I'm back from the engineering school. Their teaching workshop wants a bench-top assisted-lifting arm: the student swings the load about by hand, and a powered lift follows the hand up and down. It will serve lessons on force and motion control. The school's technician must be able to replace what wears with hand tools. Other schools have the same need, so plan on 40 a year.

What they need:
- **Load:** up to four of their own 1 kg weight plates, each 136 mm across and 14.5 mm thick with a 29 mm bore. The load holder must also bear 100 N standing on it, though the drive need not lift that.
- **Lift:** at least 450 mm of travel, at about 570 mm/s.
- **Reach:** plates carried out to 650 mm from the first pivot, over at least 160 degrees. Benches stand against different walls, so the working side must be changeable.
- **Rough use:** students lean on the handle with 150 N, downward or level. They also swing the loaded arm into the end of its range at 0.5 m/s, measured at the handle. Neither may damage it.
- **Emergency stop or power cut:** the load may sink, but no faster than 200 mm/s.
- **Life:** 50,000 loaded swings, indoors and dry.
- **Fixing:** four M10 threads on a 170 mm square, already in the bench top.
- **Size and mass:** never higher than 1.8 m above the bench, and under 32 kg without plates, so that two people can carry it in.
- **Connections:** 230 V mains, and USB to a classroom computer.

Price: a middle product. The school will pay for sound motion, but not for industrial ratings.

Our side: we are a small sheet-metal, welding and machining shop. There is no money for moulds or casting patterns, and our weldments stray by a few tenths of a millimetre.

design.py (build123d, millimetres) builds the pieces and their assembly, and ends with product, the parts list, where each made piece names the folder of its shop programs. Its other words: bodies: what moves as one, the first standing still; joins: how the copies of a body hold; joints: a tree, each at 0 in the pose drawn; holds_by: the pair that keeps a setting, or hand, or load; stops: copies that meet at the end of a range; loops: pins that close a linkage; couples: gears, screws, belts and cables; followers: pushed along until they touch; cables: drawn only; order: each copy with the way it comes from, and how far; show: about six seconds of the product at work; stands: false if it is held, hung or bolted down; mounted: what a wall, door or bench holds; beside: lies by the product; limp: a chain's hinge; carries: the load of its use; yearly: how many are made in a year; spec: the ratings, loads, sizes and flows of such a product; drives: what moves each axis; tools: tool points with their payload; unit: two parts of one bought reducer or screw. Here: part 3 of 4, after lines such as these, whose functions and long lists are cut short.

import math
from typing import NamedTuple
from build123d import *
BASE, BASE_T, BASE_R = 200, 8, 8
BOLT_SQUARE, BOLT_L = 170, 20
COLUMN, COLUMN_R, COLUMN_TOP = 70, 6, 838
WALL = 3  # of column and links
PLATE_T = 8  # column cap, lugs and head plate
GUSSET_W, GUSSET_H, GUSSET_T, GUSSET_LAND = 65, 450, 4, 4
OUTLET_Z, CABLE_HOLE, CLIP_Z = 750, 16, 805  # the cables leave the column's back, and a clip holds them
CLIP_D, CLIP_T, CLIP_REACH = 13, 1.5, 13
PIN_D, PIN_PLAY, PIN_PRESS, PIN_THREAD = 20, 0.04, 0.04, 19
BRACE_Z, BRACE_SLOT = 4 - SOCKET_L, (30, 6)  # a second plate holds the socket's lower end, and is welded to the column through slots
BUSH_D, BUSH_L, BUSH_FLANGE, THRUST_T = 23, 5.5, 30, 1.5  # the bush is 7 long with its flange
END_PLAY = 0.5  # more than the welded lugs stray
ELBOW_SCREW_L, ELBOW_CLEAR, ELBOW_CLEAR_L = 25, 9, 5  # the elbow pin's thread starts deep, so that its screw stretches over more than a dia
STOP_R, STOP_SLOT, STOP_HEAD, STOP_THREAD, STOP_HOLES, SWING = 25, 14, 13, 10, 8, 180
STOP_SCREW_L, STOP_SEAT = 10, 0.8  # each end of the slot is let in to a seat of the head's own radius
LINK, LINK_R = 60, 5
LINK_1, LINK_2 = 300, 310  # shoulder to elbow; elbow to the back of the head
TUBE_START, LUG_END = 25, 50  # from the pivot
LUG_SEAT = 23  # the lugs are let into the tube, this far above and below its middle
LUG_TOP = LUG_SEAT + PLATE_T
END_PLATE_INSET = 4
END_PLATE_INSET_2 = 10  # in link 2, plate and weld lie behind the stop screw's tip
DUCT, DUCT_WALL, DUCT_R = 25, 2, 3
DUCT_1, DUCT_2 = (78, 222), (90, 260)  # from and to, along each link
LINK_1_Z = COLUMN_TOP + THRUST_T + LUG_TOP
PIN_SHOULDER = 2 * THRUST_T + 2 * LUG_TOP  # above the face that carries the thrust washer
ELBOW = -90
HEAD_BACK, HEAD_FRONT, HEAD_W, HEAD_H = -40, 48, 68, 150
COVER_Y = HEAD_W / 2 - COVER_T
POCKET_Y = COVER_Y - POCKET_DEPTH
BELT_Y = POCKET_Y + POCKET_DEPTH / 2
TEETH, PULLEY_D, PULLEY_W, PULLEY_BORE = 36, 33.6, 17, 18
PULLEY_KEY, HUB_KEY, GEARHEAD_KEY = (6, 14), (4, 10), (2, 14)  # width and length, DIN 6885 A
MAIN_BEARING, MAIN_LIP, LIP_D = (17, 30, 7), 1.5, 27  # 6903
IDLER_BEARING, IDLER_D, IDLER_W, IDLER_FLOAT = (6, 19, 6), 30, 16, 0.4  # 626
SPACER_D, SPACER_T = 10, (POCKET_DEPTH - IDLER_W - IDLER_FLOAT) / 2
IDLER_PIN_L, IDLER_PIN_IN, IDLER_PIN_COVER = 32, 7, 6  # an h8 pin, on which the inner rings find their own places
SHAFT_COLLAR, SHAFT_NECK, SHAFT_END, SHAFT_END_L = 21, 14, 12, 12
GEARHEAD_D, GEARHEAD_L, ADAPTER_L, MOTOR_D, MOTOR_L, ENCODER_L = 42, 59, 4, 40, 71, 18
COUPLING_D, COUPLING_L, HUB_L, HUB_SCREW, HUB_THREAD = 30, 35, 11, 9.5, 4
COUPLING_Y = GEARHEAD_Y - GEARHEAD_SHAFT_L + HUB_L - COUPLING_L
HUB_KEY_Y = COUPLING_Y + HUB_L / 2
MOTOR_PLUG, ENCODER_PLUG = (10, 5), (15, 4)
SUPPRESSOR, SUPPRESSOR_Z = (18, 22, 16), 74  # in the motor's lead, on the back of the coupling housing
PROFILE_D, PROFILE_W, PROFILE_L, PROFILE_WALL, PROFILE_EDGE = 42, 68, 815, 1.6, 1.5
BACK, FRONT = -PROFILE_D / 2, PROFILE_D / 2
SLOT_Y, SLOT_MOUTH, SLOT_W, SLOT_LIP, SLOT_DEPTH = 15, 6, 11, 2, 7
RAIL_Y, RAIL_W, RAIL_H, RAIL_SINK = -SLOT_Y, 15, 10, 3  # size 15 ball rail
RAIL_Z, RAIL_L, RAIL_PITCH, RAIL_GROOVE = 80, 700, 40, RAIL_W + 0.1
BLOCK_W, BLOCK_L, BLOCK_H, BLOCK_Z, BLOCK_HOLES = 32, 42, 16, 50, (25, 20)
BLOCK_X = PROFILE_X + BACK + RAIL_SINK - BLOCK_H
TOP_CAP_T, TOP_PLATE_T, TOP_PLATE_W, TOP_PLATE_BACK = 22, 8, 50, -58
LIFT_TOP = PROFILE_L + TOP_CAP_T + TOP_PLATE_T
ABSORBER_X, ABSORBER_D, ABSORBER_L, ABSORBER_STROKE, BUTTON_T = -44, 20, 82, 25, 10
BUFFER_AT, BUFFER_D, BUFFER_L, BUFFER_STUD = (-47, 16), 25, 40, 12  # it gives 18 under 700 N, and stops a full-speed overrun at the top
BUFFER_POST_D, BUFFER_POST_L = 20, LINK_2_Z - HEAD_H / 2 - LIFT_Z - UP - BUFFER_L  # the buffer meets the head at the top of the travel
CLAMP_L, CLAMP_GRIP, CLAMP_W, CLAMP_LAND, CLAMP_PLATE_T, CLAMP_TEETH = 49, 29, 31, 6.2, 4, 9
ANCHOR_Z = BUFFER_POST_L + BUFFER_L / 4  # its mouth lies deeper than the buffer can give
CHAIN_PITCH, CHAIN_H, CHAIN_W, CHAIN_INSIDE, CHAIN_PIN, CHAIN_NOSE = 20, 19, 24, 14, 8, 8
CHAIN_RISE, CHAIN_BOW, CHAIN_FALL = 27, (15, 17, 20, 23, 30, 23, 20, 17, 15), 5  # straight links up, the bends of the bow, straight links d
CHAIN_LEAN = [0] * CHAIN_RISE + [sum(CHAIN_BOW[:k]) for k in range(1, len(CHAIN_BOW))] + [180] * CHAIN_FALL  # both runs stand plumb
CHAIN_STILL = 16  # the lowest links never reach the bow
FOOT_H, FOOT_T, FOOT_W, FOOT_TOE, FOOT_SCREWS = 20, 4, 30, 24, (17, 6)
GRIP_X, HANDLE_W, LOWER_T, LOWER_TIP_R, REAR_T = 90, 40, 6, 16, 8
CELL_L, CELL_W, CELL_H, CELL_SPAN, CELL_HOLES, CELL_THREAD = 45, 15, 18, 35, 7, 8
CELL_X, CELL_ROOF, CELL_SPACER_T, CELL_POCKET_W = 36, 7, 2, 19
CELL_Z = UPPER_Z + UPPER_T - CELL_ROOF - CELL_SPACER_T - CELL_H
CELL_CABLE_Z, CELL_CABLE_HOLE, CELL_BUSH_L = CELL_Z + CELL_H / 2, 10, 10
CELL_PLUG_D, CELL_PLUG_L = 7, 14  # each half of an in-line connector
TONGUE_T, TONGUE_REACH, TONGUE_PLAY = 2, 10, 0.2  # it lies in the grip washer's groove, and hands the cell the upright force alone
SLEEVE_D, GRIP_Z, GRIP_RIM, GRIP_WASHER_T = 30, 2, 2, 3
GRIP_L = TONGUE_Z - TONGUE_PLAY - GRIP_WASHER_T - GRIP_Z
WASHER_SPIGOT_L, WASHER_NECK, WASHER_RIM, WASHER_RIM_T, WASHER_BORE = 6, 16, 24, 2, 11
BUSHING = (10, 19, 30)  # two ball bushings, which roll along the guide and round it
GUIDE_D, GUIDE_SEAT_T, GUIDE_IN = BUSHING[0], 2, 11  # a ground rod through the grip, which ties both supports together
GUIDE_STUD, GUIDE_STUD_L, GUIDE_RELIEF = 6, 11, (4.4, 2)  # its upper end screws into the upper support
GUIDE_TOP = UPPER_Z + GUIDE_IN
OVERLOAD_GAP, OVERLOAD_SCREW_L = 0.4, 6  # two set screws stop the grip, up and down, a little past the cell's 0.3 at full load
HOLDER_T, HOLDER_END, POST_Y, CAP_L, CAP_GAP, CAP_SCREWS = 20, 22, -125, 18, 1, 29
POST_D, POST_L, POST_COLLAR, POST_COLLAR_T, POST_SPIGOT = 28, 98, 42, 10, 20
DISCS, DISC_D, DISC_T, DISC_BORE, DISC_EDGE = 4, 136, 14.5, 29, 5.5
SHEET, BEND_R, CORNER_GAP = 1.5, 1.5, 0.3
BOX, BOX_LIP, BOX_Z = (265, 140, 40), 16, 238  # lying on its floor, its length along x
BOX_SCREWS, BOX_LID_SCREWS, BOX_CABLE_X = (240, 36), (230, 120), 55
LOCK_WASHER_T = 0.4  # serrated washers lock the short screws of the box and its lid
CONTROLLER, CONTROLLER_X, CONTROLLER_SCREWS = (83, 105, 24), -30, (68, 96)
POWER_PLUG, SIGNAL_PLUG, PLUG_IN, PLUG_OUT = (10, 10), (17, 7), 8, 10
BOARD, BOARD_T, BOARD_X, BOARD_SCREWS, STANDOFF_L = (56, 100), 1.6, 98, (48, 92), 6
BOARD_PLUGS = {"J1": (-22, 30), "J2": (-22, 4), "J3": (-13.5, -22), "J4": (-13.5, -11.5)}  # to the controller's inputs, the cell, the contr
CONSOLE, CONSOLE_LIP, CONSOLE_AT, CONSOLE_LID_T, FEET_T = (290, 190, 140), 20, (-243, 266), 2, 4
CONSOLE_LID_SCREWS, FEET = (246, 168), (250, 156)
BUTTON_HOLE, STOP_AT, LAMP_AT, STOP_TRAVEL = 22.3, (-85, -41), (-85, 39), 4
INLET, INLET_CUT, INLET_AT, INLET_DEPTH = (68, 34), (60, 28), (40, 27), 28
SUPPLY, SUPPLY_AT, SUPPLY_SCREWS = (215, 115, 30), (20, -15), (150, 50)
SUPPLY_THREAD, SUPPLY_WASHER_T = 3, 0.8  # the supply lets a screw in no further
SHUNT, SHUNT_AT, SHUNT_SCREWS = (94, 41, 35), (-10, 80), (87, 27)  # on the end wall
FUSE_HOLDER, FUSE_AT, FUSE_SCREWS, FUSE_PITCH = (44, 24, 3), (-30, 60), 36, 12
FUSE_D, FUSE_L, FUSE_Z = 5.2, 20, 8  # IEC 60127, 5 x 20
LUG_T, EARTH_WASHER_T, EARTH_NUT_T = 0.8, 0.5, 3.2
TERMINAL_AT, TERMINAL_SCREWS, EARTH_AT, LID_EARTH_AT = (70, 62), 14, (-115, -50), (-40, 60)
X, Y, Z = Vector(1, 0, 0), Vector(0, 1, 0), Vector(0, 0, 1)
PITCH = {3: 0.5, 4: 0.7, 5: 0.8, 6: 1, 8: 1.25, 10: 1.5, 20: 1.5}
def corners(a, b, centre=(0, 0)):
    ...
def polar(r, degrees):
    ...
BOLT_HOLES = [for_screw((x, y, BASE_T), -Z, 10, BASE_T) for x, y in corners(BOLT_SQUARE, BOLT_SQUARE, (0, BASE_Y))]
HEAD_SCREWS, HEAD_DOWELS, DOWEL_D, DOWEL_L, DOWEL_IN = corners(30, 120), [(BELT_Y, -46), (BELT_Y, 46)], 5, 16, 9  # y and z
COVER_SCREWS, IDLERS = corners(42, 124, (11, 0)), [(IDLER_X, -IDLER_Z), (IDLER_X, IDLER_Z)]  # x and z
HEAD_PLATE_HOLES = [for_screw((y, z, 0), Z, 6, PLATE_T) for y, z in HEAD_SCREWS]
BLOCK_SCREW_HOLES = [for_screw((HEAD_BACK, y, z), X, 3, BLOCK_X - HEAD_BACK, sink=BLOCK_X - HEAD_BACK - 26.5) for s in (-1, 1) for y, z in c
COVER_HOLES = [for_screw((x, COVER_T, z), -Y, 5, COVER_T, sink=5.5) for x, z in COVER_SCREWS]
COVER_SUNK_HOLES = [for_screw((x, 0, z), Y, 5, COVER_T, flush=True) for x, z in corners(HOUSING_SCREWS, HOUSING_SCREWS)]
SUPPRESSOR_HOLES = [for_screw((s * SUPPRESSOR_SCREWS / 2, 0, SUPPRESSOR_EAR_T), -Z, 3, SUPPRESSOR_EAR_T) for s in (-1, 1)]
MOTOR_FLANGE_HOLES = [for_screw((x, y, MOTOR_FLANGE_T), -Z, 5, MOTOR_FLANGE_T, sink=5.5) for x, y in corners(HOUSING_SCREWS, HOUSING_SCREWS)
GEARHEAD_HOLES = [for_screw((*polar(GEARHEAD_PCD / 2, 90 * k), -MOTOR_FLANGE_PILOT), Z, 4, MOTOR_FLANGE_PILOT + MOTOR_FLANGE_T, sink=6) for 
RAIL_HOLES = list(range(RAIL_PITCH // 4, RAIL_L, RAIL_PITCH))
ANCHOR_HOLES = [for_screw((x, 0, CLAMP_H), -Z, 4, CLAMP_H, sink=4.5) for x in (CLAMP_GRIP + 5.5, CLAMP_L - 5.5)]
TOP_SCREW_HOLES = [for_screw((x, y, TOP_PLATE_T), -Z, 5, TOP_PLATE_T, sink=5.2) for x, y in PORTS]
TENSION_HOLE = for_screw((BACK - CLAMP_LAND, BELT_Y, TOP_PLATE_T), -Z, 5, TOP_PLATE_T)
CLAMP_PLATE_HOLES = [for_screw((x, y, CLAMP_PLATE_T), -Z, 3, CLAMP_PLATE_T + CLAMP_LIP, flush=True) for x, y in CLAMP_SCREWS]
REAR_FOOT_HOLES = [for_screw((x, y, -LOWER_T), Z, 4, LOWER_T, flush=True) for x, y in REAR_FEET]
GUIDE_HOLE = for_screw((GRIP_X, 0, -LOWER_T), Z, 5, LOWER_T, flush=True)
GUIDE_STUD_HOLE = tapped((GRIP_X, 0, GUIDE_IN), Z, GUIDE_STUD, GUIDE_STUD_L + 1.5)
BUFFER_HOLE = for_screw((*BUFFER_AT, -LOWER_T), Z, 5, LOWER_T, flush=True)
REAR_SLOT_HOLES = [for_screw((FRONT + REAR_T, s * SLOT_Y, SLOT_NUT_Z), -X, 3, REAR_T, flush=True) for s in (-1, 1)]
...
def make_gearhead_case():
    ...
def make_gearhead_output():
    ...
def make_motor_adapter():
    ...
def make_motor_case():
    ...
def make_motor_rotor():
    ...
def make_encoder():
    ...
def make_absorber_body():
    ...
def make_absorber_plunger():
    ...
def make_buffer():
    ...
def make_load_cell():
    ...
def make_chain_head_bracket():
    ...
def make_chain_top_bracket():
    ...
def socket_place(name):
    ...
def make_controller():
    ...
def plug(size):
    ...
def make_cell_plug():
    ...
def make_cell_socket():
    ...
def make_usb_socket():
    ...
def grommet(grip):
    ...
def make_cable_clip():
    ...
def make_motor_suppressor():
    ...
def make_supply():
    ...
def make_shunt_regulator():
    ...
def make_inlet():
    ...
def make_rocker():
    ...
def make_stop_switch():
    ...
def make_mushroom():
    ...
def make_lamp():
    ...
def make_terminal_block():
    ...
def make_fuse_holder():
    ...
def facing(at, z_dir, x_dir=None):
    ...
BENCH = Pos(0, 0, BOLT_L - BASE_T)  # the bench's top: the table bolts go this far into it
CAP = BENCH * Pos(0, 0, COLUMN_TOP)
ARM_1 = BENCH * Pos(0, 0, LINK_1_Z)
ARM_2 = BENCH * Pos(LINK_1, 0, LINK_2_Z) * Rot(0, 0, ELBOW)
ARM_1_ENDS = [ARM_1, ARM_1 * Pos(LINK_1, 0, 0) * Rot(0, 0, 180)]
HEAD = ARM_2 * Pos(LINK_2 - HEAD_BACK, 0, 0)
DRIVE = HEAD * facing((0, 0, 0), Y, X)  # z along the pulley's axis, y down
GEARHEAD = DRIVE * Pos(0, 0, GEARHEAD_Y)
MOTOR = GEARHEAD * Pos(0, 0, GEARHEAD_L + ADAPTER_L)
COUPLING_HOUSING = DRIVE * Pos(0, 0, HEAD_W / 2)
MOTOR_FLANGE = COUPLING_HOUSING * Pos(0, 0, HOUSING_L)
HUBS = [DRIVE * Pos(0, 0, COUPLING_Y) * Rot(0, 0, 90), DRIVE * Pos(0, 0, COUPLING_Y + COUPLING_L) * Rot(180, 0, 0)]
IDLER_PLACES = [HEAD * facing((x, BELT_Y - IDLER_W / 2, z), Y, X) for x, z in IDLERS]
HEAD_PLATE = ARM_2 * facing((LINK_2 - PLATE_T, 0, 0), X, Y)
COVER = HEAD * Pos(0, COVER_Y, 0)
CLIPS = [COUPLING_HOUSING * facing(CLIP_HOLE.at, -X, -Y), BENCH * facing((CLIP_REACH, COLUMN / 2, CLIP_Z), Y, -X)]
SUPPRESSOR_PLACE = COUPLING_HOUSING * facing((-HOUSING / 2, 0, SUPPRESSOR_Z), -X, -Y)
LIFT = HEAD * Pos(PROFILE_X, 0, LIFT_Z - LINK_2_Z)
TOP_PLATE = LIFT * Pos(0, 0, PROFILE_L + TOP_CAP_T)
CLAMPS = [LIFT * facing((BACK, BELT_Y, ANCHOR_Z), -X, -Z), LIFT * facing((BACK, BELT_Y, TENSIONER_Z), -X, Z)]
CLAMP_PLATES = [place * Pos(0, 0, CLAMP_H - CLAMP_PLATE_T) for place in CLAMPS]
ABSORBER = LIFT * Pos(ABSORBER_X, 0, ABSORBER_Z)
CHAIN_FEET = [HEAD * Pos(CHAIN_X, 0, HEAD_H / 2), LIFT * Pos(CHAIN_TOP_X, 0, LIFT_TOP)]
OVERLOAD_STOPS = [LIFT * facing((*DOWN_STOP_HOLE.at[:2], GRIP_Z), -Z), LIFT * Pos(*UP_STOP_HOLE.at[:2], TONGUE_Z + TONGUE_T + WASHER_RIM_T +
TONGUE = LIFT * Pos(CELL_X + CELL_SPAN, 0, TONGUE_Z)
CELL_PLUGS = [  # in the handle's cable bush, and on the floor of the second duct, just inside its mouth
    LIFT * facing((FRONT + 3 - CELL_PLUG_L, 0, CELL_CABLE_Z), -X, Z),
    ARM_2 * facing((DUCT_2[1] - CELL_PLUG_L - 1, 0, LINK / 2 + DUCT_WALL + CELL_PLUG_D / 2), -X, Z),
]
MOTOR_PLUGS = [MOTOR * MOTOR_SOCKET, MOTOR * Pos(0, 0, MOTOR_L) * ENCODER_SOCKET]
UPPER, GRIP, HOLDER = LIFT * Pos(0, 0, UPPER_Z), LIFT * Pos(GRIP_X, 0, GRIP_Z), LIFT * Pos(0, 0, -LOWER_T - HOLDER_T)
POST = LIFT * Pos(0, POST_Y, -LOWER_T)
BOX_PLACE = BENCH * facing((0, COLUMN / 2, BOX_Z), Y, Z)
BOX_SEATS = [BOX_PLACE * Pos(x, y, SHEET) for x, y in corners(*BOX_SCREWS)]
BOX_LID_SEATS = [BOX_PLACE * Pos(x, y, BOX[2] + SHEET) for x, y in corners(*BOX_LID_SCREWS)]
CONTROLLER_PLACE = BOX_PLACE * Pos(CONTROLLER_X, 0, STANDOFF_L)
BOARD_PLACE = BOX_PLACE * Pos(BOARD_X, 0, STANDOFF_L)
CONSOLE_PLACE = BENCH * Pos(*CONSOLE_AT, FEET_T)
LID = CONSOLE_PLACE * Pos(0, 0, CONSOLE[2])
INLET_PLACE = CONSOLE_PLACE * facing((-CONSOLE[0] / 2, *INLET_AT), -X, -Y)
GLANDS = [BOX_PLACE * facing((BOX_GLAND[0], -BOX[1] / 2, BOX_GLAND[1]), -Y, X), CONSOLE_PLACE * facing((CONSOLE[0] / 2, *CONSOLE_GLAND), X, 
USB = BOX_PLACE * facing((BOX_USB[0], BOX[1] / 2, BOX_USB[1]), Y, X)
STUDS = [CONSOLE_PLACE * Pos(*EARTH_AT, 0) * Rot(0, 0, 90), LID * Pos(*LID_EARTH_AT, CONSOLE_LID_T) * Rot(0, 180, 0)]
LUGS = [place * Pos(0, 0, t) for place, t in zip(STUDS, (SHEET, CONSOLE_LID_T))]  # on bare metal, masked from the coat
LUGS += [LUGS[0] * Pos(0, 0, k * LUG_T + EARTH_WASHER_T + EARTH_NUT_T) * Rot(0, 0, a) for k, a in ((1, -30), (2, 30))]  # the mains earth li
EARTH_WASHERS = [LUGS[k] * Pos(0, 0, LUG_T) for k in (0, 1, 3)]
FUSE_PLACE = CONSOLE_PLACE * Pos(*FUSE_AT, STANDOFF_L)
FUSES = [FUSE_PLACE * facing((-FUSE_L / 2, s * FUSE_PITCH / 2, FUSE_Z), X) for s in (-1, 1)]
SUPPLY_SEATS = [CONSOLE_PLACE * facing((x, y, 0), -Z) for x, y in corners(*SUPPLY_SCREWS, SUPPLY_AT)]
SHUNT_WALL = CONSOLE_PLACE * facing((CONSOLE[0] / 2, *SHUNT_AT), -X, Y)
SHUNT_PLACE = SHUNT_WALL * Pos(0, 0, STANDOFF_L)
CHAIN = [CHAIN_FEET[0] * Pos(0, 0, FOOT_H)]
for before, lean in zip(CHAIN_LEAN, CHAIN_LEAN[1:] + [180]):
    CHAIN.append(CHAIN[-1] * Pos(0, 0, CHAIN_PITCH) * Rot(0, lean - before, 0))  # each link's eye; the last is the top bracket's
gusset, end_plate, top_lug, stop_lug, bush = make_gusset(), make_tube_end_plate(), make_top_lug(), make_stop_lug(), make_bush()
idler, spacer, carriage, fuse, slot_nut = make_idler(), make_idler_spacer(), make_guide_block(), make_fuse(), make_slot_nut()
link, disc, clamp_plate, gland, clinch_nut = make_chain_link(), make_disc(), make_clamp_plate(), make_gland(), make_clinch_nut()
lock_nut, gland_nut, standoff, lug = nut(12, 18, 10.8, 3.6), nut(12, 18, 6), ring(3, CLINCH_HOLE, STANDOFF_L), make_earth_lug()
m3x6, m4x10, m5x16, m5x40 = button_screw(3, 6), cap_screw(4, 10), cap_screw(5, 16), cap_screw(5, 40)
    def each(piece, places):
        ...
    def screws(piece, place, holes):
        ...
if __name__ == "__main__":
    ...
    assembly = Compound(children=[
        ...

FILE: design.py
        BENCH * Pos(0, 0, BASE_T) * make_column_tube(),  # Column tube-1
        *each(gusset, [BENCH * Rot(0, 0, a) * facing((COLUMN / 2, GUSSET_T / 2, BASE_T), -Y, X) for a in (0, -90, 180)]),  # Gusset
        CAP * Pos(0, 0, -PLATE_T) * make_column_cap(),  # Column cap-1
        CAP * make_pin_socket(),  # Pin socket-1
        CAP * Pos(0, 0, BRACE_Z) * make_socket_brace(),  # Socket brace-1
        CAP * make_shoulder_pin(),  # Shoulder pin-1
        *screws(button_screw(10, BOLT_L), BENCH, BOLT_HOLES),  # Table bolt
        *each(cap_screw(STOP_THREAD, STOP_SCREW_L), [CAP * Pos(0, STOP_R, 0), ARM_2 * Pos(STOP_R, 0, LUG_TOP)]),  # Stop screw
        *each(ring(PIN_D + 0.2, 36, THRUST_T), [CAP, ARM_2 * Pos(0, 0, LUG_TOP)]),  # Thrust washer
        *each(ring(13, 37, 3), [CAP * Pos(0, 0, PIN_SHOULDER + END_PLAY), ARM_2 * Pos(0, 0, LUG_TOP + PIN_SHOULDER + END_PLAY)]),  # Pivot washer
        *each(lock_nut, [CAP * Pos(0, 0, PIN_SHOULDER + END_PLAY + 3), ARM_2 * Pos(0, 0, LUG_TOP + PIN_SHOULDER + END_PLAY + 3)]),  # Lock nut

        ARM_1 * Pos(TUBE_START, 0, 0) * make_first_link_tube(),  # First link tube-1
        *each(top_lug, [end * Pos(0, 0, LUG_SEAT) for end in ARM_1_ENDS]),  # Top lug
        *each(stop_lug, [end * Pos(0, 0, -LUG_TOP) for end in ARM_1_ENDS]),  # Stop lug
        *each(make_stop_buffer(), [end * facing((0, 0, z), up, X) for end in ARM_1_ENDS for z, up in ((-LUG_TOP, Z), (-LUG_SEAT, -Z))]),  # Stop buffer
        *each(end_plate, [end * facing((TUBE_START + inset, 0, 0), X, Z) for end, inset in zip((*ARM_1_ENDS, ARM_2), (END_PLATE_INSET, END_PLATE_INSET, END_PLATE_INSET_2))]),  # Tube end plate
        ARM_1 * Pos(DUCT_1[0], 0, (LINK + DUCT) / 2) * make_first_duct(),  # First duct-1
        *each(bush, [end * Pos(0, 0, z) for z in (-LUG_SEAT, LUG_TOP) for end in ARM_1_ENDS]),  # Bush

        ARM_2 * Pos(TUBE_START, 0, 0) * make_second_link_tube(),  # Second link tube-1
        ARM_2 * Pos(0, 0, LUG_SEAT) * make_hanger_lug(),  # Hanger lug-1
        ARM_2 * Pos(0, 0, -LUG_TOP) * make_bottom_lug(),  # Bottom lug-1
        ARM_2 * Pos(DUCT_2[0], 0, (LINK + DUCT) / 2) * make_second_duct(),  # Second duct-1
        HEAD_PLATE * make_head_plate(),  # Head plate-1
        ARM_2 * Pos(0, 0, LUG_TOP) * make_elbow_pin(),  # Elbow pin-1
        ARM_2 * Pos(0, 0, -LUG_TOP - 4) * ring(8.4, 23, 4),  # Elbow washer-1
        ARM_2 * facing((0, 0, -LUG_TOP - 4), -Z) * button_screw(8, ELBOW_SCREW_L),  # Elbow screw-1

        HEAD * make_head_housing(),  # Head housing-1
        *screws(cap_screw(6, 20), HEAD_PLATE, HEAD_PLATE_HOLES),  # Head screw
        *each(dowel(DOWEL_D, DOWEL_L), [HEAD * facing((HEAD_BACK + DOWEL_IN - DOWEL_L, y, z), X) for y, z in HEAD_DOWELS]),  # Head dowel
        COVER * make_head_cover(),  # Head cover-1
        *screws(m5x16, COVER, COVER_HOLES),  # Cover screw
        DRIVE * make_pulley_shaft(),  # Pulley shaft-1
        DRIVE * key(PULLEY_KEY, PULLEY_BORE, BELT_Y),  # Key-1
        DRIVE * Pos(0, 0, BELT_Y) * make_pulley(),  # Pulley-1
        *each(inner_ring(*MAIN_BEARING), [DRIVE * Pos(0, 0, y) for y in (BEARING_Y, COVER_Y)]),  # Shaft bearing inner ring
        *each(outer_ring(*MAIN_BEARING), [DRIVE * Pos(0, 0, y) for y in (BEARING_Y, COVER_Y)]),  # Shaft bearing outer ring
        *each(idler, IDLER_PLACES),  # Idler
        *each(inner_ring(*IDLER_BEARING), [place * Pos(0, 0, z) for place in IDLER_PLACES for z in (0, IDLER_W - IDLER_BEARING[2])]),  # Idler bearing inner ring
        *each(outer_ring(*IDLER_BEARING), [place * Pos(0, 0, z) for place in IDLER_PLACES for z in (0, IDLER_W - IDLER_BEARING[2])]),  # Idler bearing outer ring
        *each(spacer, [place * Pos(0, 0, z) for z in (-SPACER_T, IDLER_W) for place in IDLER_PLACES]),  # Idler spacer
        *each(dowel(IDLER_BEARING[0], IDLER_PIN_L), [HEAD * facing((x, POCKET_Y - IDLER_PIN_IN, z), Y) for x, z in IDLERS]),  # Idler pin
        HEAD * Pos(0, BELT_Y, 0) * make_belt_loop(),  # Belt loop-1
        COUPLING_HOUSING * make_coupling_housing(),  # Coupling housing-1
        *screws(sunk_screw(5, 20), COVER, COVER_SUNK_HOLES),  # Housing screw
        DRIVE * key(HUB_KEY, SHAFT_END, HUB_KEY_Y),  # Hub key-1
        HUBS[0] * make_coupling_hub(),  # Coupling hub-1
        HUBS[1] * make_gearhead_hub(),  # Gearhead hub-1
        *each(cap_screw(HUB_THREAD, 12), [place * facing((4, HUB_SCREW, HUB_L / 2), X) for place in HUBS]),  # Hub screw
        DRIVE * Pos(0, 0, COUPLING_Y + HUB_L + 1.5) * make_spider(),  # Spider-1
        MOTOR_FLANGE * make_motor_flange(),  # Motor flange-1
        *screws(m5x16, MOTOR_FLANGE, MOTOR_FLANGE_HOLES),  # Flange screw
        *screws(cap_screw(4, 12), MOTOR_FLANGE, GEARHEAD_HOLES),  # Gearhead screw
        GEARHEAD * make_gearhead_case(),  # Gearhead case-1
        GEARHEAD * make_gearhead_output(),  # Gearhead output-1
        GEARHEAD * Pos(0, 0, GEARHEAD_L) * make_motor_adapter(),  # Motor adapter-1
        MOTOR * make_motor_case(),  # Motor case-1
        MOTOR * make_motor_rotor(),  # Motor rotor-1
        MOTOR * Pos(0, 0, MOTOR_L) * make_encoder(),  # Encoder-1
        MOTOR_PLUGS[0] * plug(MOTOR_PLUG),  # Motor plug-1
        MOTOR_PLUGS[1] * plug(ENCODER_PLUG),  # Encoder plug-1
        SUPPRESSOR_PLACE * make_motor_suppressor(),  # Motor suppressor-1
        *screws(button_screw(3, 8), SUPPRESSOR_PLACE, SUPPRESSOR_HOLES),  # Suppressor screw
        *each(make_cable_clip(), CLIPS),  # Cable clip
        *each(m3x6, [place * Pos(0, 0, CLIP_T) for place in CLIPS]),  # Clip screw
        *each(carriage, [HEAD * Pos(BLOCK_X + BLOCK_H, RAIL_Y, s * BLOCK_Z) for s in (-1, 1)]),  # Guide block
        *screws(cap_screw(3, 30), HEAD, BLOCK_SCREW_HOLES),  # Block screw

        LIFT * make_profile(),  # Profile-1
        LIFT * Pos(BACK + RAIL_SINK, RAIL_Y, RAIL_Z) * make_rail(),  # Rail-1
        *each(slot_nut, [LIFT * facing((BACK + RAIL_SINK, RAIL_Y, RAIL_Z + z), -X, Z) for z in RAIL_HOLES]),  # Rail nut
        *each(cap_screw(3, 10), [LIFT * facing((BACK + RAIL_SINK - RAIL_H + 4.5, RAIL_Y, RAIL_Z + z), -X) for z in RAIL_HOLES]),  # Rail screw
        LIFT * Pos(0, 0, PROFILE_L) * make_top_cap(),  # Top cap-1
        TOP_PLATE * make_top_plate(),  # Top plate-1
        *screws(m5x40, TOP_PLATE, TOP_SCREW_HOLES),  # Top screw
        LIFT * Pos(BACK - CLAMP_LAND, BELT_Y, ANCHOR_Z) * make_belt(),  # Belt-1
        CLAMPS[0] * make_belt_anchor(),  # Belt anchor-1
        *screws(cap_screw(4, 16), CLAMPS[0], ANCHOR_HOLES),  # Anchor screw
        CLAMPS[1] * make_belt_tensioner(),  # Belt tensioner-1
        TOP_PLATE * TENSION_HOLE.seat * cap_screw(5, 25),  # Tension screw-1
        TOP_PLATE * Pos(*TENSION_HOLE.at[:2], -4.7) * Rot(0, 0, 90) * nut(5, 8, 4.7),  # Tension nut-1
        *each(clamp_plate, CLAMP_PLATES),  # Clamp plate
        *each(sunk_screw(3, 10), [place * h.seat for place in CLAMP_PLATES for h in CLAMP_PLATE_HOLES]),  # Clamp screw
        ABSORBER * make_absorber_body(),  # Absorber body-1
        ABSORBER * make_absorber_plunger(),  # Absorber plunger-1
        LIFT * Pos(ABSORBER_X, 0, LIFT_TOP) * Rot(0, 0, 90) * nut(ABSORBER_D, 23, 6),  # Absorber nut-1
        LIFT * Pos(*BUFFER_AT, 0) * make_buffer_post(),  # Buffer post-1
        LIFT * BUFFER_HOLE.seat * sunk_screw(5, 16),  # Buffer screw-1
        LIFT * Pos(*BUFFER_AT, BUFFER_POST_L) * make_buffer(),  # Buffer-1

        CHAIN_FEET[0] * make_chain_head_bracket(),  # Chain head bracket-1
        *each(link, CHAIN[:-1]),  # Chain link
        CHAIN_FEET[1] * make_chain_top_bracket(),  # Chain top bracket-1
        *each(m4x10, [foot * Pos(FOOT_SCREWS[0], s * FOOT_SCREWS[1], FOOT_T) for foot in CHAIN_FEET for s in (-1, 1)]),  # Chain screw

        LIFT * make_lower_support(),  # Lower support-1
        LIFT * make_rear_support(),  # Rear support-1
        *each(slot_nut, [LIFT * facing((FRONT, *h.at[1:]), X, Z) for h in REAR_SLOT_HOLES]),  # Slot nut
        *screws(sunk_screw(3, 12), LIFT, REAR_SLOT_HOLES),  # Slot screw
        LIFT * facing((FRONT + REAR_T, 0, CELL_CABLE_Z), -X) * ring(CELL_PLUG_D - 0.2, CELL_CABLE_HOLE + 0.3, CELL_BUSH_L),  # Cable bush-1
        *each(make_cell_plug(), CELL_PLUGS),  # Cell plug
        *each(make_cell_socket(), CELL_PLUGS),  # Cell socket
        UPPER * make_upper_support(),  # Upper support-1
        *screws(sunk_screw(4, 16), LIFT, REAR_FOOT_HOLES),  # Lower support screw
        *screws(m4x10, LIFT, REAR_TIE_HOLES),  # Upper support screw
        LIFT * Pos(CELL_X, 0, CELL_Z) * make_load_cell(),  # Load cell-1
        *each(make_sensor_spacer(), [LIFT * Pos(CELL_X, 0, CELL_Z + CELL_H), TONGUE * Pos(0, 0, TONGUE_T)]),  # Sensor spacer
        TONGUE * make_sensor_tongue(),  # Sensor tongue-1
        *each(button_screw(3, 10), [TONGUE * facing((0, s * CELL_HOLES / 2, 0), -Z) for s in (-1, 1)]),  # Tongue screw
        *screws(cap_screw(3, 12), UPPER, CELL_SCREW_HOLES),  # Cell screw
        GRIP * Pos(0, 0, GRIP_L) * make_grip_washer(),  # Grip washer-1
        GRIP * make_grip(),  # Grip-1
        GRIP * Pos(0, 0, GRIP_RIM) * make_sleeve(),  # Sleeve-1
        *each(ring(*BUSHING), [GRIP, GRIP * Pos(0, 0, GRIP_L - WASHER_SPIGOT_L - BUSHING[2])]),  # Ball bushing
        LIFT * Pos(GRIP_X, 0, 0) * make_guide(),  # Guide-1
        LIFT * GUIDE_HOLE.seat * sunk_screw(5, 12),  # Guide screw-1
        *each(set_screw(4, OVERLOAD_SCREW_L), [place * Pos(0, 0, OVERLOAD_GAP + OVERLOAD_SCREW_L) for place in OVERLOAD_STOPS]),  # Overload screw
        HOLDER * make_tool_holder(),  # Tool holder-1
        *screws(m5x40, HOLDER, HOLDER_HOLES),  # Holder screw
        HOLDER * Pos(0, POST_Y, 0) * make_post_clamp(),  # Post clamp-1
        *screws(cap_screw(5, 20), HOLDER * Pos(0, POST_Y, 0), CAP_HOLES),  # Post screw
        POST * make_post(),  # Post-1
        *each(disc, [POST * Pos(0, 0, POST_COLLAR_T + DISC_T * (k + 0.5)) for k in range(DISCS)]),  # Disc

        BOX_PLACE * make_control_box(),  # Control box-1
        *each(ring(3.2, 6, LOCK_WASHER_T), BOX_SEATS + BOX_LID_SEATS),  # Lock washer
        *each(m3x6, [seat * Pos(0, 0, LOCK_WASHER_T) for seat in BOX_SEATS]),  # Box screw
        *each(standoff, [BOX_PLACE * Pos(x, y, 0) for x, y in BOX_STANDOFFS] + [CONSOLE_PLACE * Pos(x, y, 0) for x, y in TERMINAL_STANDOFFS + FUSE_STANDOFFS] + [SHUNT_WALL * Pos(x, y, 0) for x, y in corners(*SHUNT_SCREWS)]),  # Standoff
        *each(clinch_nut, [place * facing((x, y, size[2] - SHEET), -Z) for place, size, grid in ((BOX_PLACE, BOX, BOX_LID_SCREWS), (CONSOLE_PLACE, CONSOLE, CONSOLE_LID_SCREWS)) for x, y in corners(*grid)]),  # Clinch nut
        CONTROLLER_PLACE * make_controller(),  # Controller-1
        *each(m3x6, [CONTROLLER_PLACE * Pos(x, y, 2) for x, y in corners(*CONTROLLER_SCREWS)]),  # Controller screw
        *each(plug(POWER_PLUG), [CONTROLLER_PLACE * socket_place(name) for name in ("supply", "motor")]),  # Power plug
        *each(plug(SIGNAL_PLUG), [CONTROLLER_PLACE * socket_place(name) for name in ("usb", "encoder", "signal")]),  # Signal plug
        BOARD_PLACE * make_conditioner_board(),  # Conditioner board-1
        *each(m3x6, [BOARD_PLACE * Pos(x, y, BOARD_T) for x, y in corners(*BOARD_SCREWS)]),  # Board screw
        BOX_PLACE * Pos(BOX_CABLE_X, 0, SHEET) * grommet(SHEET + WALL),  # Box grommet-1
        BENCH * facing((0, COLUMN / 2, OUTLET_Z), Y) * grommet(WALL),  # Column grommet-1
        *each(gland, GLANDS),  # Gland
        USB * make_usb_socket(),  # USB socket-1
        *each(gland_nut, [place * Pos(0, 0, -SHEET - 6) for place in (*GLANDS, USB)]),  # Gland nut
        BOX_PLACE * Pos(0, 0, BOX[2]) * make_control_box_lid(),  # Control box lid-1
        *each(m3x6, [seat * Pos(0, 0, LOCK_WASHER_T) for seat in BOX_LID_SEATS] + [LID * Pos(x, y, CONSOLE_LID_T) for x, y in corners(*CONSOLE_LID_SCREWS)]),  # Lid screw

        CONSOLE_PLACE * make_console_box(),  # Console box-1
        *each(make_foot(), [CONSOLE_PLACE * Pos(x, y, 0) for x, y in corners(*FEET)]),  # Foot
        CONSOLE_PLACE * Pos(*SUPPLY_AT, SHEET) * make_supply(),  # Power supply-1
        *each(ring(4.1, 7.6, SUPPLY_WASHER_T), SUPPLY_SEATS),  # Supply washer
        *each(button_screw(4, 5), [seat * Pos(0, 0, SUPPLY_WASHER_T) for seat in SUPPLY_SEATS]),  # Supply screw
        INLET_PLACE * make_inlet(),  # Mains inlet-1
        INLET_PLACE * Pos(17, 0, 0) * make_rocker(),  # Rocker-1
        CONSOLE_PLACE * Pos(*TERMINAL_AT, STANDOFF_L) * make_terminal_block(),  # Terminal block-1
        FUSE_PLACE * make_fuse_holder(),  # Fuse holder-1
        FUSES[0] * fuse,  # Drive fuse-1
        FUSES[1] * fuse,  # Control fuse-1
        *each(button_screw(3, 8), [CONSOLE_PLACE * Pos(x, y, STANDOFF_L + 3) for x, y in TERMINAL_STANDOFFS + FUSE_STANDOFFS]),  # Terminal screw
        SHUNT_PLACE * make_shunt_regulator(),  # Shunt regulator-1
        *each(m3x6, [SHUNT_PLACE * Pos(x, y, 2) for x, y in corners(*SHUNT_SCREWS)]),  # Shunt screw
        *each(make_stud(), STUDS),  # Earth stud
        *each(lug, LUGS),  # Earth lug
        *each(ring(4.3, 8, EARTH_WASHER_T), EARTH_WASHERS),  # Earth washer
        *each(nut(4, 7, EARTH_NUT_T), [place * Pos(0, 0, EARTH_WASHER_T) for place in EARTH_WASHERS]),  # Earth nut
        LID * make_console_lid(),  # Console lid-1
        LID * Pos(*STOP_AT, CONSOLE_LID_T) * make_stop_switch(),  # Stop switch-1
        LID * Pos(*STOP_AT, CONSOLE_LID_T) * make_mushroom(),  # Mushroom-1
        LID * Pos(*LAMP_AT, CONSOLE_LID_T) * make_lamp(),  # Lamp-1
        *each(nut(22, 27, 6), [LID * Pos(*at, -6) for at in (STOP_AT, LAMP_AT)]),  # Button nut
    ])

# ---------------------------------------------------------------- the product
ABOVE, BELOW, BEHIND = [0, 0, 1], [0, 0, -1], [0, 1, 0]
AHEAD, ASTERN = [*polar(1, ELBOW), 0], [*polar(-1, ELBOW), 0]  # along link 2
MOTOR_SIDE, DISC_SIDE = [*polar(1, ELBOW + 90), 0], [*polar(-1, ELBOW + 90), 0]
LINKS = len(CHAIN_LEAN)
CHAIN_BENT = [b - a for a, b in zip([0] + CHAIN_LEAN, CHAIN_LEAN)]


def copies(name, last=1, first=1):
    return [f"{name}-{k}" for k in range(first, last + 1)]


def one_each(*names):
    return [f"{name}-1" for name in names]


def idler_bearing(k):
    return [f"Idler bearing {side} ring-{k}" for side in ("inner", "outer")]


def made(name, material, finish, **more):
    return {name: {"folder": name.lower().replace(" ", "_"), "material": material, "finish": finish, **more}}


def bought(name, article, material=None, finish=None, grams=None, **more):
    return {name: {key: v for key, v in {"bought": article, "material": material, "finish": finish, "grams": grams, **more}.items() if v is not None}}


def thread(d, pitch, start, end, male=False):
    return {"male": male, "d": d, "pitch": pitch, "from": list(start), "to": list(end)}


def put(what, way=None, travel=20, **more):
    return {"put": [what] if isinstance(what, str) else what, **({"from": way, "travel": travel} if way else {}), **more}


def group(name, *steps):
    return {"group": name, "steps": list(steps)}

def spot(place, *at):
    return [round(v, 3) for v in (place * Pos(*at)).position]


def via(body, place, at, heading):
    return [body, spot(place, *at), [round(v, 3) for v in (Vector(spot(place, *heading)) - place.position).normalized()]]


def chain_body(k):
    return "link 2" if k < 0 else f"chain {k + 1}"


def lift_to(step):
    """The lift moves by two pitches of the chain for each link that rolls through the bow."""
    bow = dict(enumerate(CHAIN_BOW, CHAIN_RISE + step))
    return {"lift": 2 * CHAIN_PITCH * step, **{chain_body(k): bow.get(k, 0) - CHAIN_BENT[k] for k in range(1, LINKS) if k != CHAIN_STILL + 1}}


def lifting(start, end):
    way = 1 if end > start else -1
    return [{"move": lift_to(step), "seconds": 0.1, "steady": True} for step in range(start + way, end + way, way)]


def along_the_jib(y, z):
    """From the control box up the column, over both pivots and through both ducts; y and z keep each cable beside the others."""
    duct_z = (LINK + DUCT) / 2 + z
    return [
        via("frame", BOX_PLACE, (BOX_CABLE_X + 0.6 * z, 0.6 * y, -1), -Z),
        via("frame", BENCH, (y, 8 - z, BOX_Z + BOX_CABLE_X + 30), Z),
        via("frame", BENCH, (y, 8 - z, OUTLET_Z - 30), Z),
        via("frame", BENCH, (0.6 * y, COLUMN / 2 - 1, OUTLET_Z + 0.6 * z), Y),
        via("frame", BENCH, (y, 52 - 0.6 * z, OUTLET_Z + 20), Z),
        via("frame", CLIPS[1], (CLIP_REACH - 0.55 * y, 0, CLIP_D / 2 - 1 - z / 2), Y),
        via("frame", BENCH, (y, 54 - z, LINK_1_Z + 25), Z),
        via("frame", BENCH, (y + 8, 22, LINK_1_Z + 62 - z), (0.5, -1, 0)),
        via("link 1", ARM_1, (DUCT_1[0], y, duct_z), X),
        via("link 1", ARM_1, (DUCT_1[1], y, duct_z), X),
        via("link 1", ARM_1, (LINK_1 - 20, y, 68 + z), X),
        via("link 2", ARM_2, (42 + z, y, 105), (0.5, 0, -1)),
        via("link 2", ARM_2, (DUCT_2[0], y, duct_z), X),
        via("link 2", ARM_2, (DUCT_2[1] - 3 * CELL_PLUG_L, 1.5 * y, duct_z - 1.5 * max(z, 0)), X),
    ]


def wire(d, finish, *points):
    return {"d": d, "finish": finish, "through": list(points)}


def out_of_duct(y):
    return via("link 2", ARM_2, (DUCT_2[1], y, LINK / 2 + DUCT / 2 - 4), X)


def in_box(at, heading):
    return via("frame", BOX_PLACE, at, heading)


def in_console(at, heading):
    return via("frame", CONSOLE_PLACE, at, heading)


def at_plug(name, outward=True):
    return via("frame", CONTROLLER_PLACE * socket_place(name), (PLUG_OUT, 0, 0), X if outward else -X)


def at_board(name, heading):
    """J1 and J2 open upward, J3 and J4 toward the controller."""
    x, y = BOARD_PLUGS[name]
    return via("frame", BOARD_PLACE, (x - 5 * (name in ("J3", "J4")), y, BOARD_T + 4), heading)


def at_suppressor(end):
    return via("link 2", SUPPRESSOR_PLACE, (0, end * SUPPRESSOR[1] / 2, SUPPRESSOR[2] / 2), Y)


def at_supply(y, heading=-X):
    return in_console((SUPPLY_AT[0] - SUPPLY[0] / 2, SUPPLY_AT[1] + y, 12), heading)


def at_inlet(y, z=0):
    return in_console((INLET_DEPTH - CONSOLE[0] / 2, INLET_AT[0] + y, INLET_AT[1] + z), X)


def at_button(at, y, length, heading):
    return in_console((at[0], at[1] + y, CONSOLE[2] + CONSOLE_LID_T - length), heading)


def at_terminal(y):
    return in_console((TERMINAL_AT[0] - 12, TERMINAL_AT[1] + y, STANDOFF_L + 8), X)


def at_fuse(pole, end):
    return via("frame", FUSE_PLACE, (end * FUSE_HOLDER[0] / 2, pole * (FUSE_PITCH / 2 + 2), FUSE_Z - 1), X)


STEEL, PLATE_STEEL, PIN_STEEL = "mild steel S235", "structural steel S355", "alloy steel 42CrMo4"
ALUMINIUM, SHEET_ALUMINIUM = "aluminium 6061-T6", "aluminium 5052-H32"
BLUE, WHITE, SILVER, BLACK = "#2238c8 paint", "#dcdbd6 paint", "aluminium", "#1b1817 paint"
GEARMOTOR = "DC motor 40 mm 24 V 150 W with planetary gearbox 42 mm 15.88:1 and 500-line encoder, with its plugs"
BALL_GUIDE, ENERGY_CHAIN = f"size 15 ball rail guide, {RAIL_L} long, with two blocks", "energy chain 14 x 16, pitch 20, R38, without back play, 40 links with brackets"
BELT, COUPLING = "open toothed belt HTD 3M, 15 wide, steel cords", "jaw coupling 30 x 35, M4 clamping hubs bored 12 and 8 with keyways, 98 Shore A spider"
ABSORBER_UNIT, CONTROLLER_UNIT = "adjustable shock absorber M20x1.5, stroke 25", "servo controller EPOS2 24/5, 24 V 5 A, 10 A peak, with its plugs"
INLET_UNIT, STOP_UNIT = "mains inlet IEC C14 230 V 6 A with fuse T2.5 A and rocker switch", "emergency stop switch 22 mm, latching, normally closed, positive opening, 24 V 10 A"
CELL_CONNECTOR = "in-line connector, 4 poles, keyed, 7 across"
HUB_THREADS = [thread(HUB_THREAD, PITCH[HUB_THREAD], (-0.5, HUB_SCREW, HUB_L / 2), (-11, HUB_SCREW, HUB_L / 2))]
SLOT_NUT, SLOT_NUT_THREADS = "T-slot nut M3 for slot 6", [thread(3, PITCH[3], (0, 0, -0.4), (0, 0, 1 - SLOT_DEPTH))]

product = {
    "name": "Assisted load handling arm",
    "yearly": 40,
    "pieces": {
        **made("Base plate", PLATE_STEEL, BLUE), **made("Column tube", STEEL, BLUE), **made("Gusset", STEEL, BLUE), **made("Column cap", PLATE_STEEL, BLUE), **made("Pin socket", PLATE_STEEL, BLUE), **made("Socket brace", PLATE_STEEL, BLUE),
        **made("Shoulder pin", PIN_STEEL, "steel"), **made("Elbow pin", PIN_STEEL, "steel"),  # quenched and tempered bar, ground
        **made("First link tube", STEEL, WHITE), **made("Top lug", PLATE_STEEL, WHITE), **made("Stop lug", PLATE_STEEL, WHITE), **made("Tube end plate", STEEL, WHITE), **made("First duct", STEEL, WHITE),
        **made("Second link tube", STEEL, WHITE), **made("Hanger lug", PLATE_STEEL, WHITE), **made("Bottom lug", PLATE_STEEL, WHITE), **made("Second duct", STEEL, WHITE), **made("Head plate", PLATE_STEEL, WHITE),
        **made("Head housing", ALUMINIUM, SILVER), **made("Head cover", ALUMINIUM, SILVER), **made("Pulley shaft", "stainless steel 303", "stainless steel"),
        **made("Idler", ALUMINIUM, SILVER), **made("Idler spacer", "stainless steel 303", "stainless steel"),
        **made("Coupling housing", ALUMINIUM, BLACK), **made("Motor flange", ALUMINIUM, BLACK),
        **made("Profile", "aluminium 6063-T6", SILVER), **made("Top cap", ALUMINIUM, SILVER), **made("Top plate", ALUMINIUM, SILVER, threads=[thread(ABSORBER_D, 1.5, (ABSORBER_X, 0, 0), (ABSORBER_X, 0, TOP_PLATE_T))]),
        **made("Belt anchor", ALUMINIUM, SILVER), **made("Belt tensioner", ALUMINIUM, SILVER), **made("Clamp plate", ALUMINIUM, SILVER), **made("Buffer post", ALUMINIUM, SILVER),
        **made("Lower support", ALUMINIUM, SILVER), **made("Rear support", ALUMINIUM, SILVER), **made("Sensor spacer", SHEET_ALUMINIUM, SILVER), **made("Sensor tongue", "stainless steel 304", "stainless steel"),
        **made("Upper support", ALUMINIUM, SILVER, threads=[thread(GUIDE_STUD, PITCH[GUIDE_STUD], GUIDE_STUD_HOLE.at, (GRIP_X, 0, GUIDE_IN + GUIDE_STUD_HOLE.depth))]),
        **made("Grip washer", ALUMINIUM, SILVER), **made("Grip", ALUMINIUM, SILVER), **made("Sleeve", "foam", "#12141c foam"),
        **made("Guide", "hardened shaft steel", "steel", threads=[thread(GUIDE_STUD, PITCH[GUIDE_STUD], (0, 0, GUIDE_TOP + GUIDE_RELIEF[1]), (0, 0, GUIDE_TOP + GUIDE_STUD_L), True)]),
        **made("Tool holder", ALUMINIUM, SILVER), **made("Post clamp", ALUMINIUM, SILVER), **made("Post", ALUMINIUM, BLACK),
        **made("Control box", SHEET_ALUMINIUM, BLUE), **made("Control box lid", SHEET_ALUMINIUM, BLUE), **made("Conditioner board", "FR4", "green plastic"),
        **made("Console box", SHEET_ALUMINIUM, BLUE), **made("Console lid", SHEET_ALUMINIUM, "#f2f7fa paint"),
        **made("Stop buffer", "rubber", "#dcdbd6 rubber"),

        **bought("Table bolt", "ISO7380 M10x20", finish="zinc steel"), **bought("Lock nut", "ISO7040 M12"), **bought("Elbow screw", f"ISO7380 M8x{ELBOW_SCREW_L}"),
        **bought("Stop screw", "small-head socket screw M10x10, head 13 x 10, class 12.9", PIN_STEEL, "blackened steel", threads=[thread(STOP_THREAD, PITCH[STOP_THREAD], (0, 0, 0), (0, 0, -STOP_SCREW_L), True)]),
        **bought("Pivot washer", "large washer ISO 7093 M12, 37 x 3", STEEL, "zinc steel"), **bought("Elbow washer", "clamping washer DIN 6340 M8, 23 x 4", STEEL, "zinc steel"),
        **bought("Bush", "flanged polymer plain bearing 20 x 23 x 7, flange 30 x 1.5, 80 MPa", "PA6-GF30", "#d9d2b0 plastic"), **bought("Thrust washer", "polymer thrust washer 20 x 36 x 1.5", "PA6-GF30", "#d9d2b0 plastic"),
        **bought("Head screw", "ISO4762 M6x20"), **bought("Head dowel", "ISO2338 5x16"), **bought("Cover screw", "ISO4762 M5x16"), **bought("Idler pin", "ISO2338 6x32"),
        **bought("Key", "parallel key DIN 6885 A 6x6x14", "steel C45", "steel"), **bought("Hub key", "parallel key DIN 6885 A 4x4x10", "steel C45", "steel"),
        **bought("Pulley", "flanged pulley HTD 3M, 36 teeth, for a belt of 15, bored 18 H7 with keyway", ALUMINIUM, SILVER, 35),
        **bought("Shaft bearing inner ring", "BEARING 6903"), **bought("Shaft bearing outer ring", "BEARING 6903", finish="blackened steel"),
        **bought("Idler bearing inner ring", "BEARING 626"), **bought("Idler bearing outer ring", "BEARING 626"),
        **bought("Belt", BELT, "TPU", "black rubber", 28), **bought("Belt loop", BELT, "TPU", "black rubber", 5),
        **bought("Housing screw", "ISO10642 M5x20"), **bought("Hub screw", "ISO4762 M4x12"), **bought("Flange screw", "ISO4762 M5x16"), **bought("Gearhead screw", "ISO4762 M4x12"),
        **bought("Coupling hub", COUPLING, ALUMINIUM, SILVER, 20, threads=HUB_THREADS), **bought("Gearhead hub", COUPLING, ALUMINIUM, SILVER, 22, threads=HUB_THREADS), **bought("Spider", COUPLING, "TPU", "red plastic", 5),
        **bought("Gearhead case", GEARMOTOR, "steel C45", "#101615 paint", 330, threads=[thread(4, 0.7, (*h.at[:2], 0), (*h.at[:2], 10)) for h in GEARHEAD_HOLES]),
        **bought("Gearhead output", GEARMOTOR, "steel C45", "steel", 230), **bought("Motor adapter", GEARMOTOR, ALUMINIUM, "#6f7b7b paint", 15),
        **bought("Motor case", GEARMOTOR, STEEL, "#101615 paint", 340), **bought("Motor rotor", GEARMOTOR, "steel C45", "copper", 140), **bought("Encoder", GEARMOTOR, "PC", "black plastic", 25),
        **bought("Motor plug", GEARMOTOR, "PA6", "black plastic", 2), **bought("Encoder plug", GEARMOTOR, "PA6", "black plastic", 2),
        **bought("Motor suppressor", "suppression filter for a DC motor, 50 V 10 A, with leads: two chokes 4.7 uH, 2.2 nF from each pole to its case", ALUMINIUM, BLACK, 18), **bought("Suppressor screw", "ISO7380 M3x8"),
        **bought("Cell plug", CELL_CONNECTOR, "PA6", "black plastic", 2), **bought("Cell socket", CELL_CONNECTOR, "PA6", "black plastic", 2),
        **bought("Cable clip", "P-clip for 10 mm", "PA6", "black plastic", 1), **bought("Clip screw", "ISO7380 M3x6"),
        **bought("Rail", BALL_GUIDE, "bearing steel 100Cr6", "steel", 740),
        **bought("Guide block", BALL_GUIDE, "bearing steel 100Cr6", "steel", 60, threads=[thread(3, 0.5, (-BLOCK_H, y, z), (4.5 - BLOCK_H, y, z)) for y, z in corners(*BLOCK_HOLES)]),
        **bought("Block screw", "ISO4762 M3x30"), **bought("Rail screw", "ISO4762 M3x10"), **bought("Top screw", "ISO4762 M5x40"), **bought("Anchor screw", "ISO4762 M4x16"),
        **bought("Tension screw", "ISO4762 M5x25"), **bought("Tension nut", "ISO4032 M5"), **bought("Clamp screw", "ISO10642 M3x10"),
        **bought("Absorber body", ABSORBER_UNIT, "steel C45", "blackened steel", 190, threads=[thread(ABSORBER_D, 1.5, (0, 0, 1), (0, 0, ABSORBER_L), True)]),
        **bought("Absorber plunger", ABSORBER_UNIT, "steel C45", "steel", 25),
        **bought("Absorber nut", "absorber lock nut M20x1.5", STEEL, "blackened steel", threads=[thread(ABSORBER_D, 1.5, (0, 0, 0), (0, 0, 6))]),
        **bought("Buffer", "cellular polyurethane buffer 25 x 40 with M6 stud", "TPU", "#c9b98a plastic", 15, threads=[thread(6, PITCH[6], (0, 0, 0), (0, 0, -BUFFER_STUD), True)]), **bought("Buffer screw", "ISO10642 M5x16"),
        **bought("Chain head bracket", ENERGY_CHAIN, "PA6", "#0d0f12 plastic", 10), **bought("Chain link", ENERGY_CHAIN, "PA6", "#0d0f12 plastic", 4), **bought("Chain top bracket", ENERGY_CHAIN, "PA6", "#0d0f12 plastic", 10),
        **bought("Chain screw", "ISO4762 M4x10"), **bought("Lower support screw", "ISO10642 M4x16"), **bought("Upper support screw", "ISO4762 M4x10"),
        **bought("Load cell", "single-point load cell 2 kg, 2 mV/V", ALUMINIUM, SILVER, 22, threads=[thread(3, 0.5, (x, s * CELL_HOLES / 2, a), (x, s * CELL_HOLES / 2, b)) for s in (-1, 1) for x, a, b in ((0, CELL_H, CELL_H - CELL_THREAD), (CELL_SPAN, 0, CELL_THREAD))]),
        **bought("Ball bushing", "stroke-rotary ball bushing 10 x 19 x 30", "bearing steel 100Cr6", "steel", 30),
        **bought("Slot nut", SLOT_NUT, STEEL, "zinc steel", threads=SLOT_NUT_THREADS), **bought("Rail nut", SLOT_NUT, STEEL, "zinc steel", threads=SLOT_NUT_THREADS), **bought("Slot screw", "ISO10642 M3x12", finish="zinc steel"),
        **bought("Cell screw", "ISO4762 M3x12", finish="blackened steel"), **bought("Tongue screw", "ISO7380 M3x10"), **bought("Guide screw", "ISO10642 M5x12"), **bought("Holder screw", "ISO4762 M5x40"), **bought("Post screw", "ISO4762 M5x20"),
        **bought("Overload screw", "ISO4026 M4x6"), **bought("Disc", "cast iron weight plate 1 kg, bore 29", "cast iron", "#c40f0f paint", 1000, prop=True),
        **bought("Box screw", "ISO7380 M3x6"), **bought("Standoff", "STANDOFF M3x6"), **bought("Clinch nut", "CLINCH M3"), **bought("Controller screw", "ISO7380 M3x6"), **bought("Board screw", "ISO7380 M3x6"), **bought("Lid screw", "ISO7380 M3x6"),
        **bought("Controller", CONTROLLER_UNIT, ALUMINIUM, "dark grey paint", 170), **bought("Power plug", CONTROLLER_UNIT, "PA6", "white plastic", 3), **bought("Signal plug", CONTROLLER_UNIT, "PA6", "black plastic", 3),
        **bought("Cable bush", "cable bush 7 x 10 x 10", "rubber", "black rubber"), **bought("Box grommet", "grommet 16 x 13 x 4.5", "rubber", "black rubber"), **bought("Column grommet", "grommet 16 x 13 x 3", "rubber", "black rubber"),
        **bought("Gland", "GLAND M12", finish="#b7c0d8 plastic"), **bought("Gland nut", "ISO4035 M12x1.5"),
        **bought("USB socket", "USB panel socket M12 with lead", "PA6", "black plastic", 10, threads=[thread(12, 1.5, (0, 0, 0), (0, 0, -10), True)]),
        **bought("Foot", "FOOT 10x4"), **bought("Supply screw", "ISO7380 M4x5"), **bought("Terminal screw", "ISO7380 M3x8"), **bought("Earth stud", "STUD M4x12"), **bought("Earth nut", "ISO4032 M4"),
        **bought("Power supply", "enclosed switching power supply 230 V to 24 V 13.3 A 320 W", ALUMINIUM, SILVER, 900, threads=[thread(4, 0.7, (x, y, 0), (x, y, SUPPLY_THREAD)) for x, y in corners(*SUPPLY_SCREWS)]),
        **bought("Shunt regulator", "shunt regulator DSR 50/5, 27 V, 300 W peak, 10 W continuous", ALUMINIUM, SILVER, 60), **bought("Shunt screw", "ISO7380 M3x6"),
        **bought("Earth washer", "serrated lock washer DIN 6798 A 4.3", "spring steel", "zinc steel"), **bought("Lock washer", "serrated lock washer DIN 6798 A 3.2", "spring steel", "zinc steel"),
        **bought("Supply washer", "spring lock washer DIN 128 A 4", "spring steel", "zinc steel"),
        **bought("Mains inlet", INLET_UNIT, "PA6 V0", "black plastic", 35), **bought("Rocker", INLET_UNIT, "PA6 V0", "#701010 plastic", 3),
        **bought("Fuse holder", "fuse block, 2 poles, with clips for 5 x 20, 10 A", "PA6 V0", "black plastic", 10),
        **bought("Drive fuse", "fuse 5 x 20, T6.3 A", "glass", "clear", 1), **bought("Control fuse", "fuse 5 x 20, F0.5 A", "glass", "clear", 1),
        **bought("Terminal block", "terminal block, 3 poles, 20 A", "PA6 V0", "grey plastic", 12), **bought("Earth lug", "ring terminal M4", "copper", "tin", 1),
        **bought("Stop switch", STOP_UNIT, "PA6 V0", "grey plastic", 55, threads=[thread(22, 1, (0, 0, 0), (0, 0, -12), True)]), **bought("Mushroom", STOP_UNIT, "PC", "#d0101a plastic", 15),
        **bought("Lamp", "pilot lamp 22 mm, LED 24 V 0.4 W", "PC", "#b4c050 plastic", 20, threads=[thread(22, 1, (0, 0, 0), (0, 0, -12), True)]),
        **bought("Button nut", "panel nut M22x1", "PA6", "black plastic", 2, threads=[thread(22, 1, (0, 0, 0), (0, 0, 6))]),
    },
    "bodies": {
        "frame": ["Base plate-1"],
        "link 1": [*one_each("First link tube", "First duct"), *copies("Top lug", 2), *copies("Stop lug", 2), *copies("Tube end plate", 2), *copies("Bush", 4), *copies("Stop buffer", 4)],
        "link 2": [
            *one_each("Second link tube", "Hanger lug", "Bottom lug", "Second duct", "Head plate", "Elbow pin", "Elbow washer", "Elbow screw", "Head housing", "Head cover", "Belt loop", "Coupling housing", "Motor flange"),
            *one_each("Gearhead case", "Motor adapter", "Motor case", "Encoder", "Motor plug", "Encoder plug", "Motor suppressor", "Cable clip", "Clip screw", "Chain head bracket"),
            "Tube end plate-3", "Stop screw-2", "Thrust washer-2", "Pivot washer-2", "Lock nut-2", "Cell plug-2", "Cell socket-2",
            *copies("Head screw", 4), *copies("Head dowel", 2), *copies("Cover screw", 4), *copies("Shaft bearing outer ring", 2), *copies("Idler bearing inner ring", 4), *copies("Idler spacer", 4), *copies("Idler pin", 2),
            *copies("Housing screw", 4), *copies("Flange screw", 4), *copies("Gearhead screw", 4), *copies("Guide block", 2), *copies("Block screw", 8), *copies("Chain screw", 2), *copies("Suppressor screw", 2),
        ],
        "pulley": [*one_each("Pulley shaft", "Key", "Pulley", "Hub key", "Coupling hub", "Spider", "Gearhead hub", "Gearhead output"), *copies("Shaft bearing inner ring", 2), *copies("Hub screw", 2)],
        "rotor": ["Motor rotor-1"],
        **{f"idler {k}": [f"Idler-{k}", *copies("Idler bearing outer ring", 2 * k, 2 * k - 1)] for k in (1, 2)},
        "lift": [
            *one_each("Profile", "Rail", "Top cap", "Top plate", "Belt", "Belt anchor", "Belt tensioner", "Tension screw", "Tension nut", "Absorber body", "Absorber nut", "Buffer post", "Buffer screw", "Buffer", "Chain top bracket"),
            *one_each("Lower support", "Rear support", "Cable bush", "Cell plug", "Cell socket", "Upper support", "Load cell", "Sensor tongue", "Grip washer", "Grip", "Sleeve", "Guide", "Guide screw"),
            *one_each("Tool holder", "Post clamp", "Post"), *copies("Slot nut", 2), *copies("Slot screw", 2), *copies("Sensor spacer", 2), *copies("Ball bushing", 2),
            *copies("Rail nut", len(RAIL_HOLES)), *copies("Rail screw", len(RAIL_HOLES)), *copies("Top screw", 4), *copies("Anchor screw", 2), *copies("Clamp plate", 2), *copies("Clamp screw", 8), *copies("Chain screw", 4, 3),
            *copies("Lower support screw", 2), *copies("Upper support screw", 4), *copies("Cell screw", 2), *copies("Tongue screw", 2), *copies("Overload screw", 2), *copies("Holder screw", 4), *copies("Post screw", 2), *copies("Disc", DISCS),
        ],
        "plunger": ["Absorber plunger-1"],
        "mushroom": ["Mushroom-1"],
        **{chain_body(k): [f"Chain link-{k + 1}"] for k in range(LINKS)},
    },
    "joins": [
        # MAG fillet welds
        *[[a, b, "weld"] for a, b in [("Column tube-1", "Base plate-1"), ("Column cap-1", "Column tube-1"), ("Pin socket-1", "Column cap-1"), ("Socket brace-1", "Pin socket-1"), ("Socket brace-1", "Column tube-1")]],
        *[[a, b, "weld"] for a in copies("Gusset", 3) for b in ("Column tube-1", "Base plate-1")],
        *[[a, "First link tube-1", "weld"] for a in (*copies("Top lug", 2), *copies("Stop lug", 2), *copies("Tube end plate", 2), "First duct-1")],
        *[[a, "Second link tube-1", "weld"] for a in (*one_each("Hanger lug", "Bottom lug", "Second duct", "Head plate"), "Tube end plate-3")],
        *[[f"Tube end plate-{k}", f"{lug}-{k}", "weld"] for k in (1, 2) for lug in ("Top lug", "Stop lug")],
        *[["Tube end plate-3", lug, "weld"] for lug in one_each("Hanger lug", "Bottom lug")],
        # The screws of pivots, head, lift and handle go in with medium thread-locker, which is no join here
        # Dowels are m6 in H7 holes, drawn at their nominal size
        ["Shoulder pin-1", "Pin socket-1", "press"], ["Cable bush-1", "Rear support-1", "press"], ["Cell plug-1", "Cable bush-1", "press"], ["Cell plug-2", "Second duct-1", "rests"],
        *[[a, "Grip-1", "press"] for a in (*copies("Ball bushing", 2), "Grip washer-1")],
        *[[a, b, "press"] for a, b in zip(copies("Bush", 4), copies("Stop lug", 2) + copies("Top lug", 2))],
        *[[f"Stop buffer-{k}", f"Stop lug-{(k + 1) // 2}", "press"] for k in range(1, 5)],
        *[[a, "Head housing-1", "press"] for a in copies("Head dowel", 2)],
        *[[a, "Pulley shaft-1", "press"] for a in copies("Shaft bearing inner ring", 2)],
        *[[f"Idler bearing outer ring-{k}", f"Idler-{(k + 1) // 2}", "press"] for k in range(1, 5)],
        ["Coupling hub-1", "Pulley shaft-1", "clamp"], ["Gearhead hub-1", "Gearhead output-1", "clamp"], ["Post-1", "Post clamp-1", "clamp"],
        *[[a, "Fuse holder-1", "snap"] for a in one_each("Drive fuse", "Control fuse")],
        *[[a, b, "rests"] for a, b in zip(copies("Disc", DISCS), ["Post-1", *copies("Disc", DISCS)])],
        *[[a, "Control box-1", "press"] for a in copies("Standoff", 8) + copies("Clinch nut", 4)],
        *[[a, "Console box-1", "press"] for a in (*copies("Standoff", 16, 9), *copies("Clinch nut", 8, 5), "Earth stud-1")],
        ["Earth stud-2", "Console lid-1", "press"], ["Mains inlet-1", "Console box-1", "snap"],
        *[[a, "Console box-1", "glue"] for a in copies("Foot", 4)],
    ],
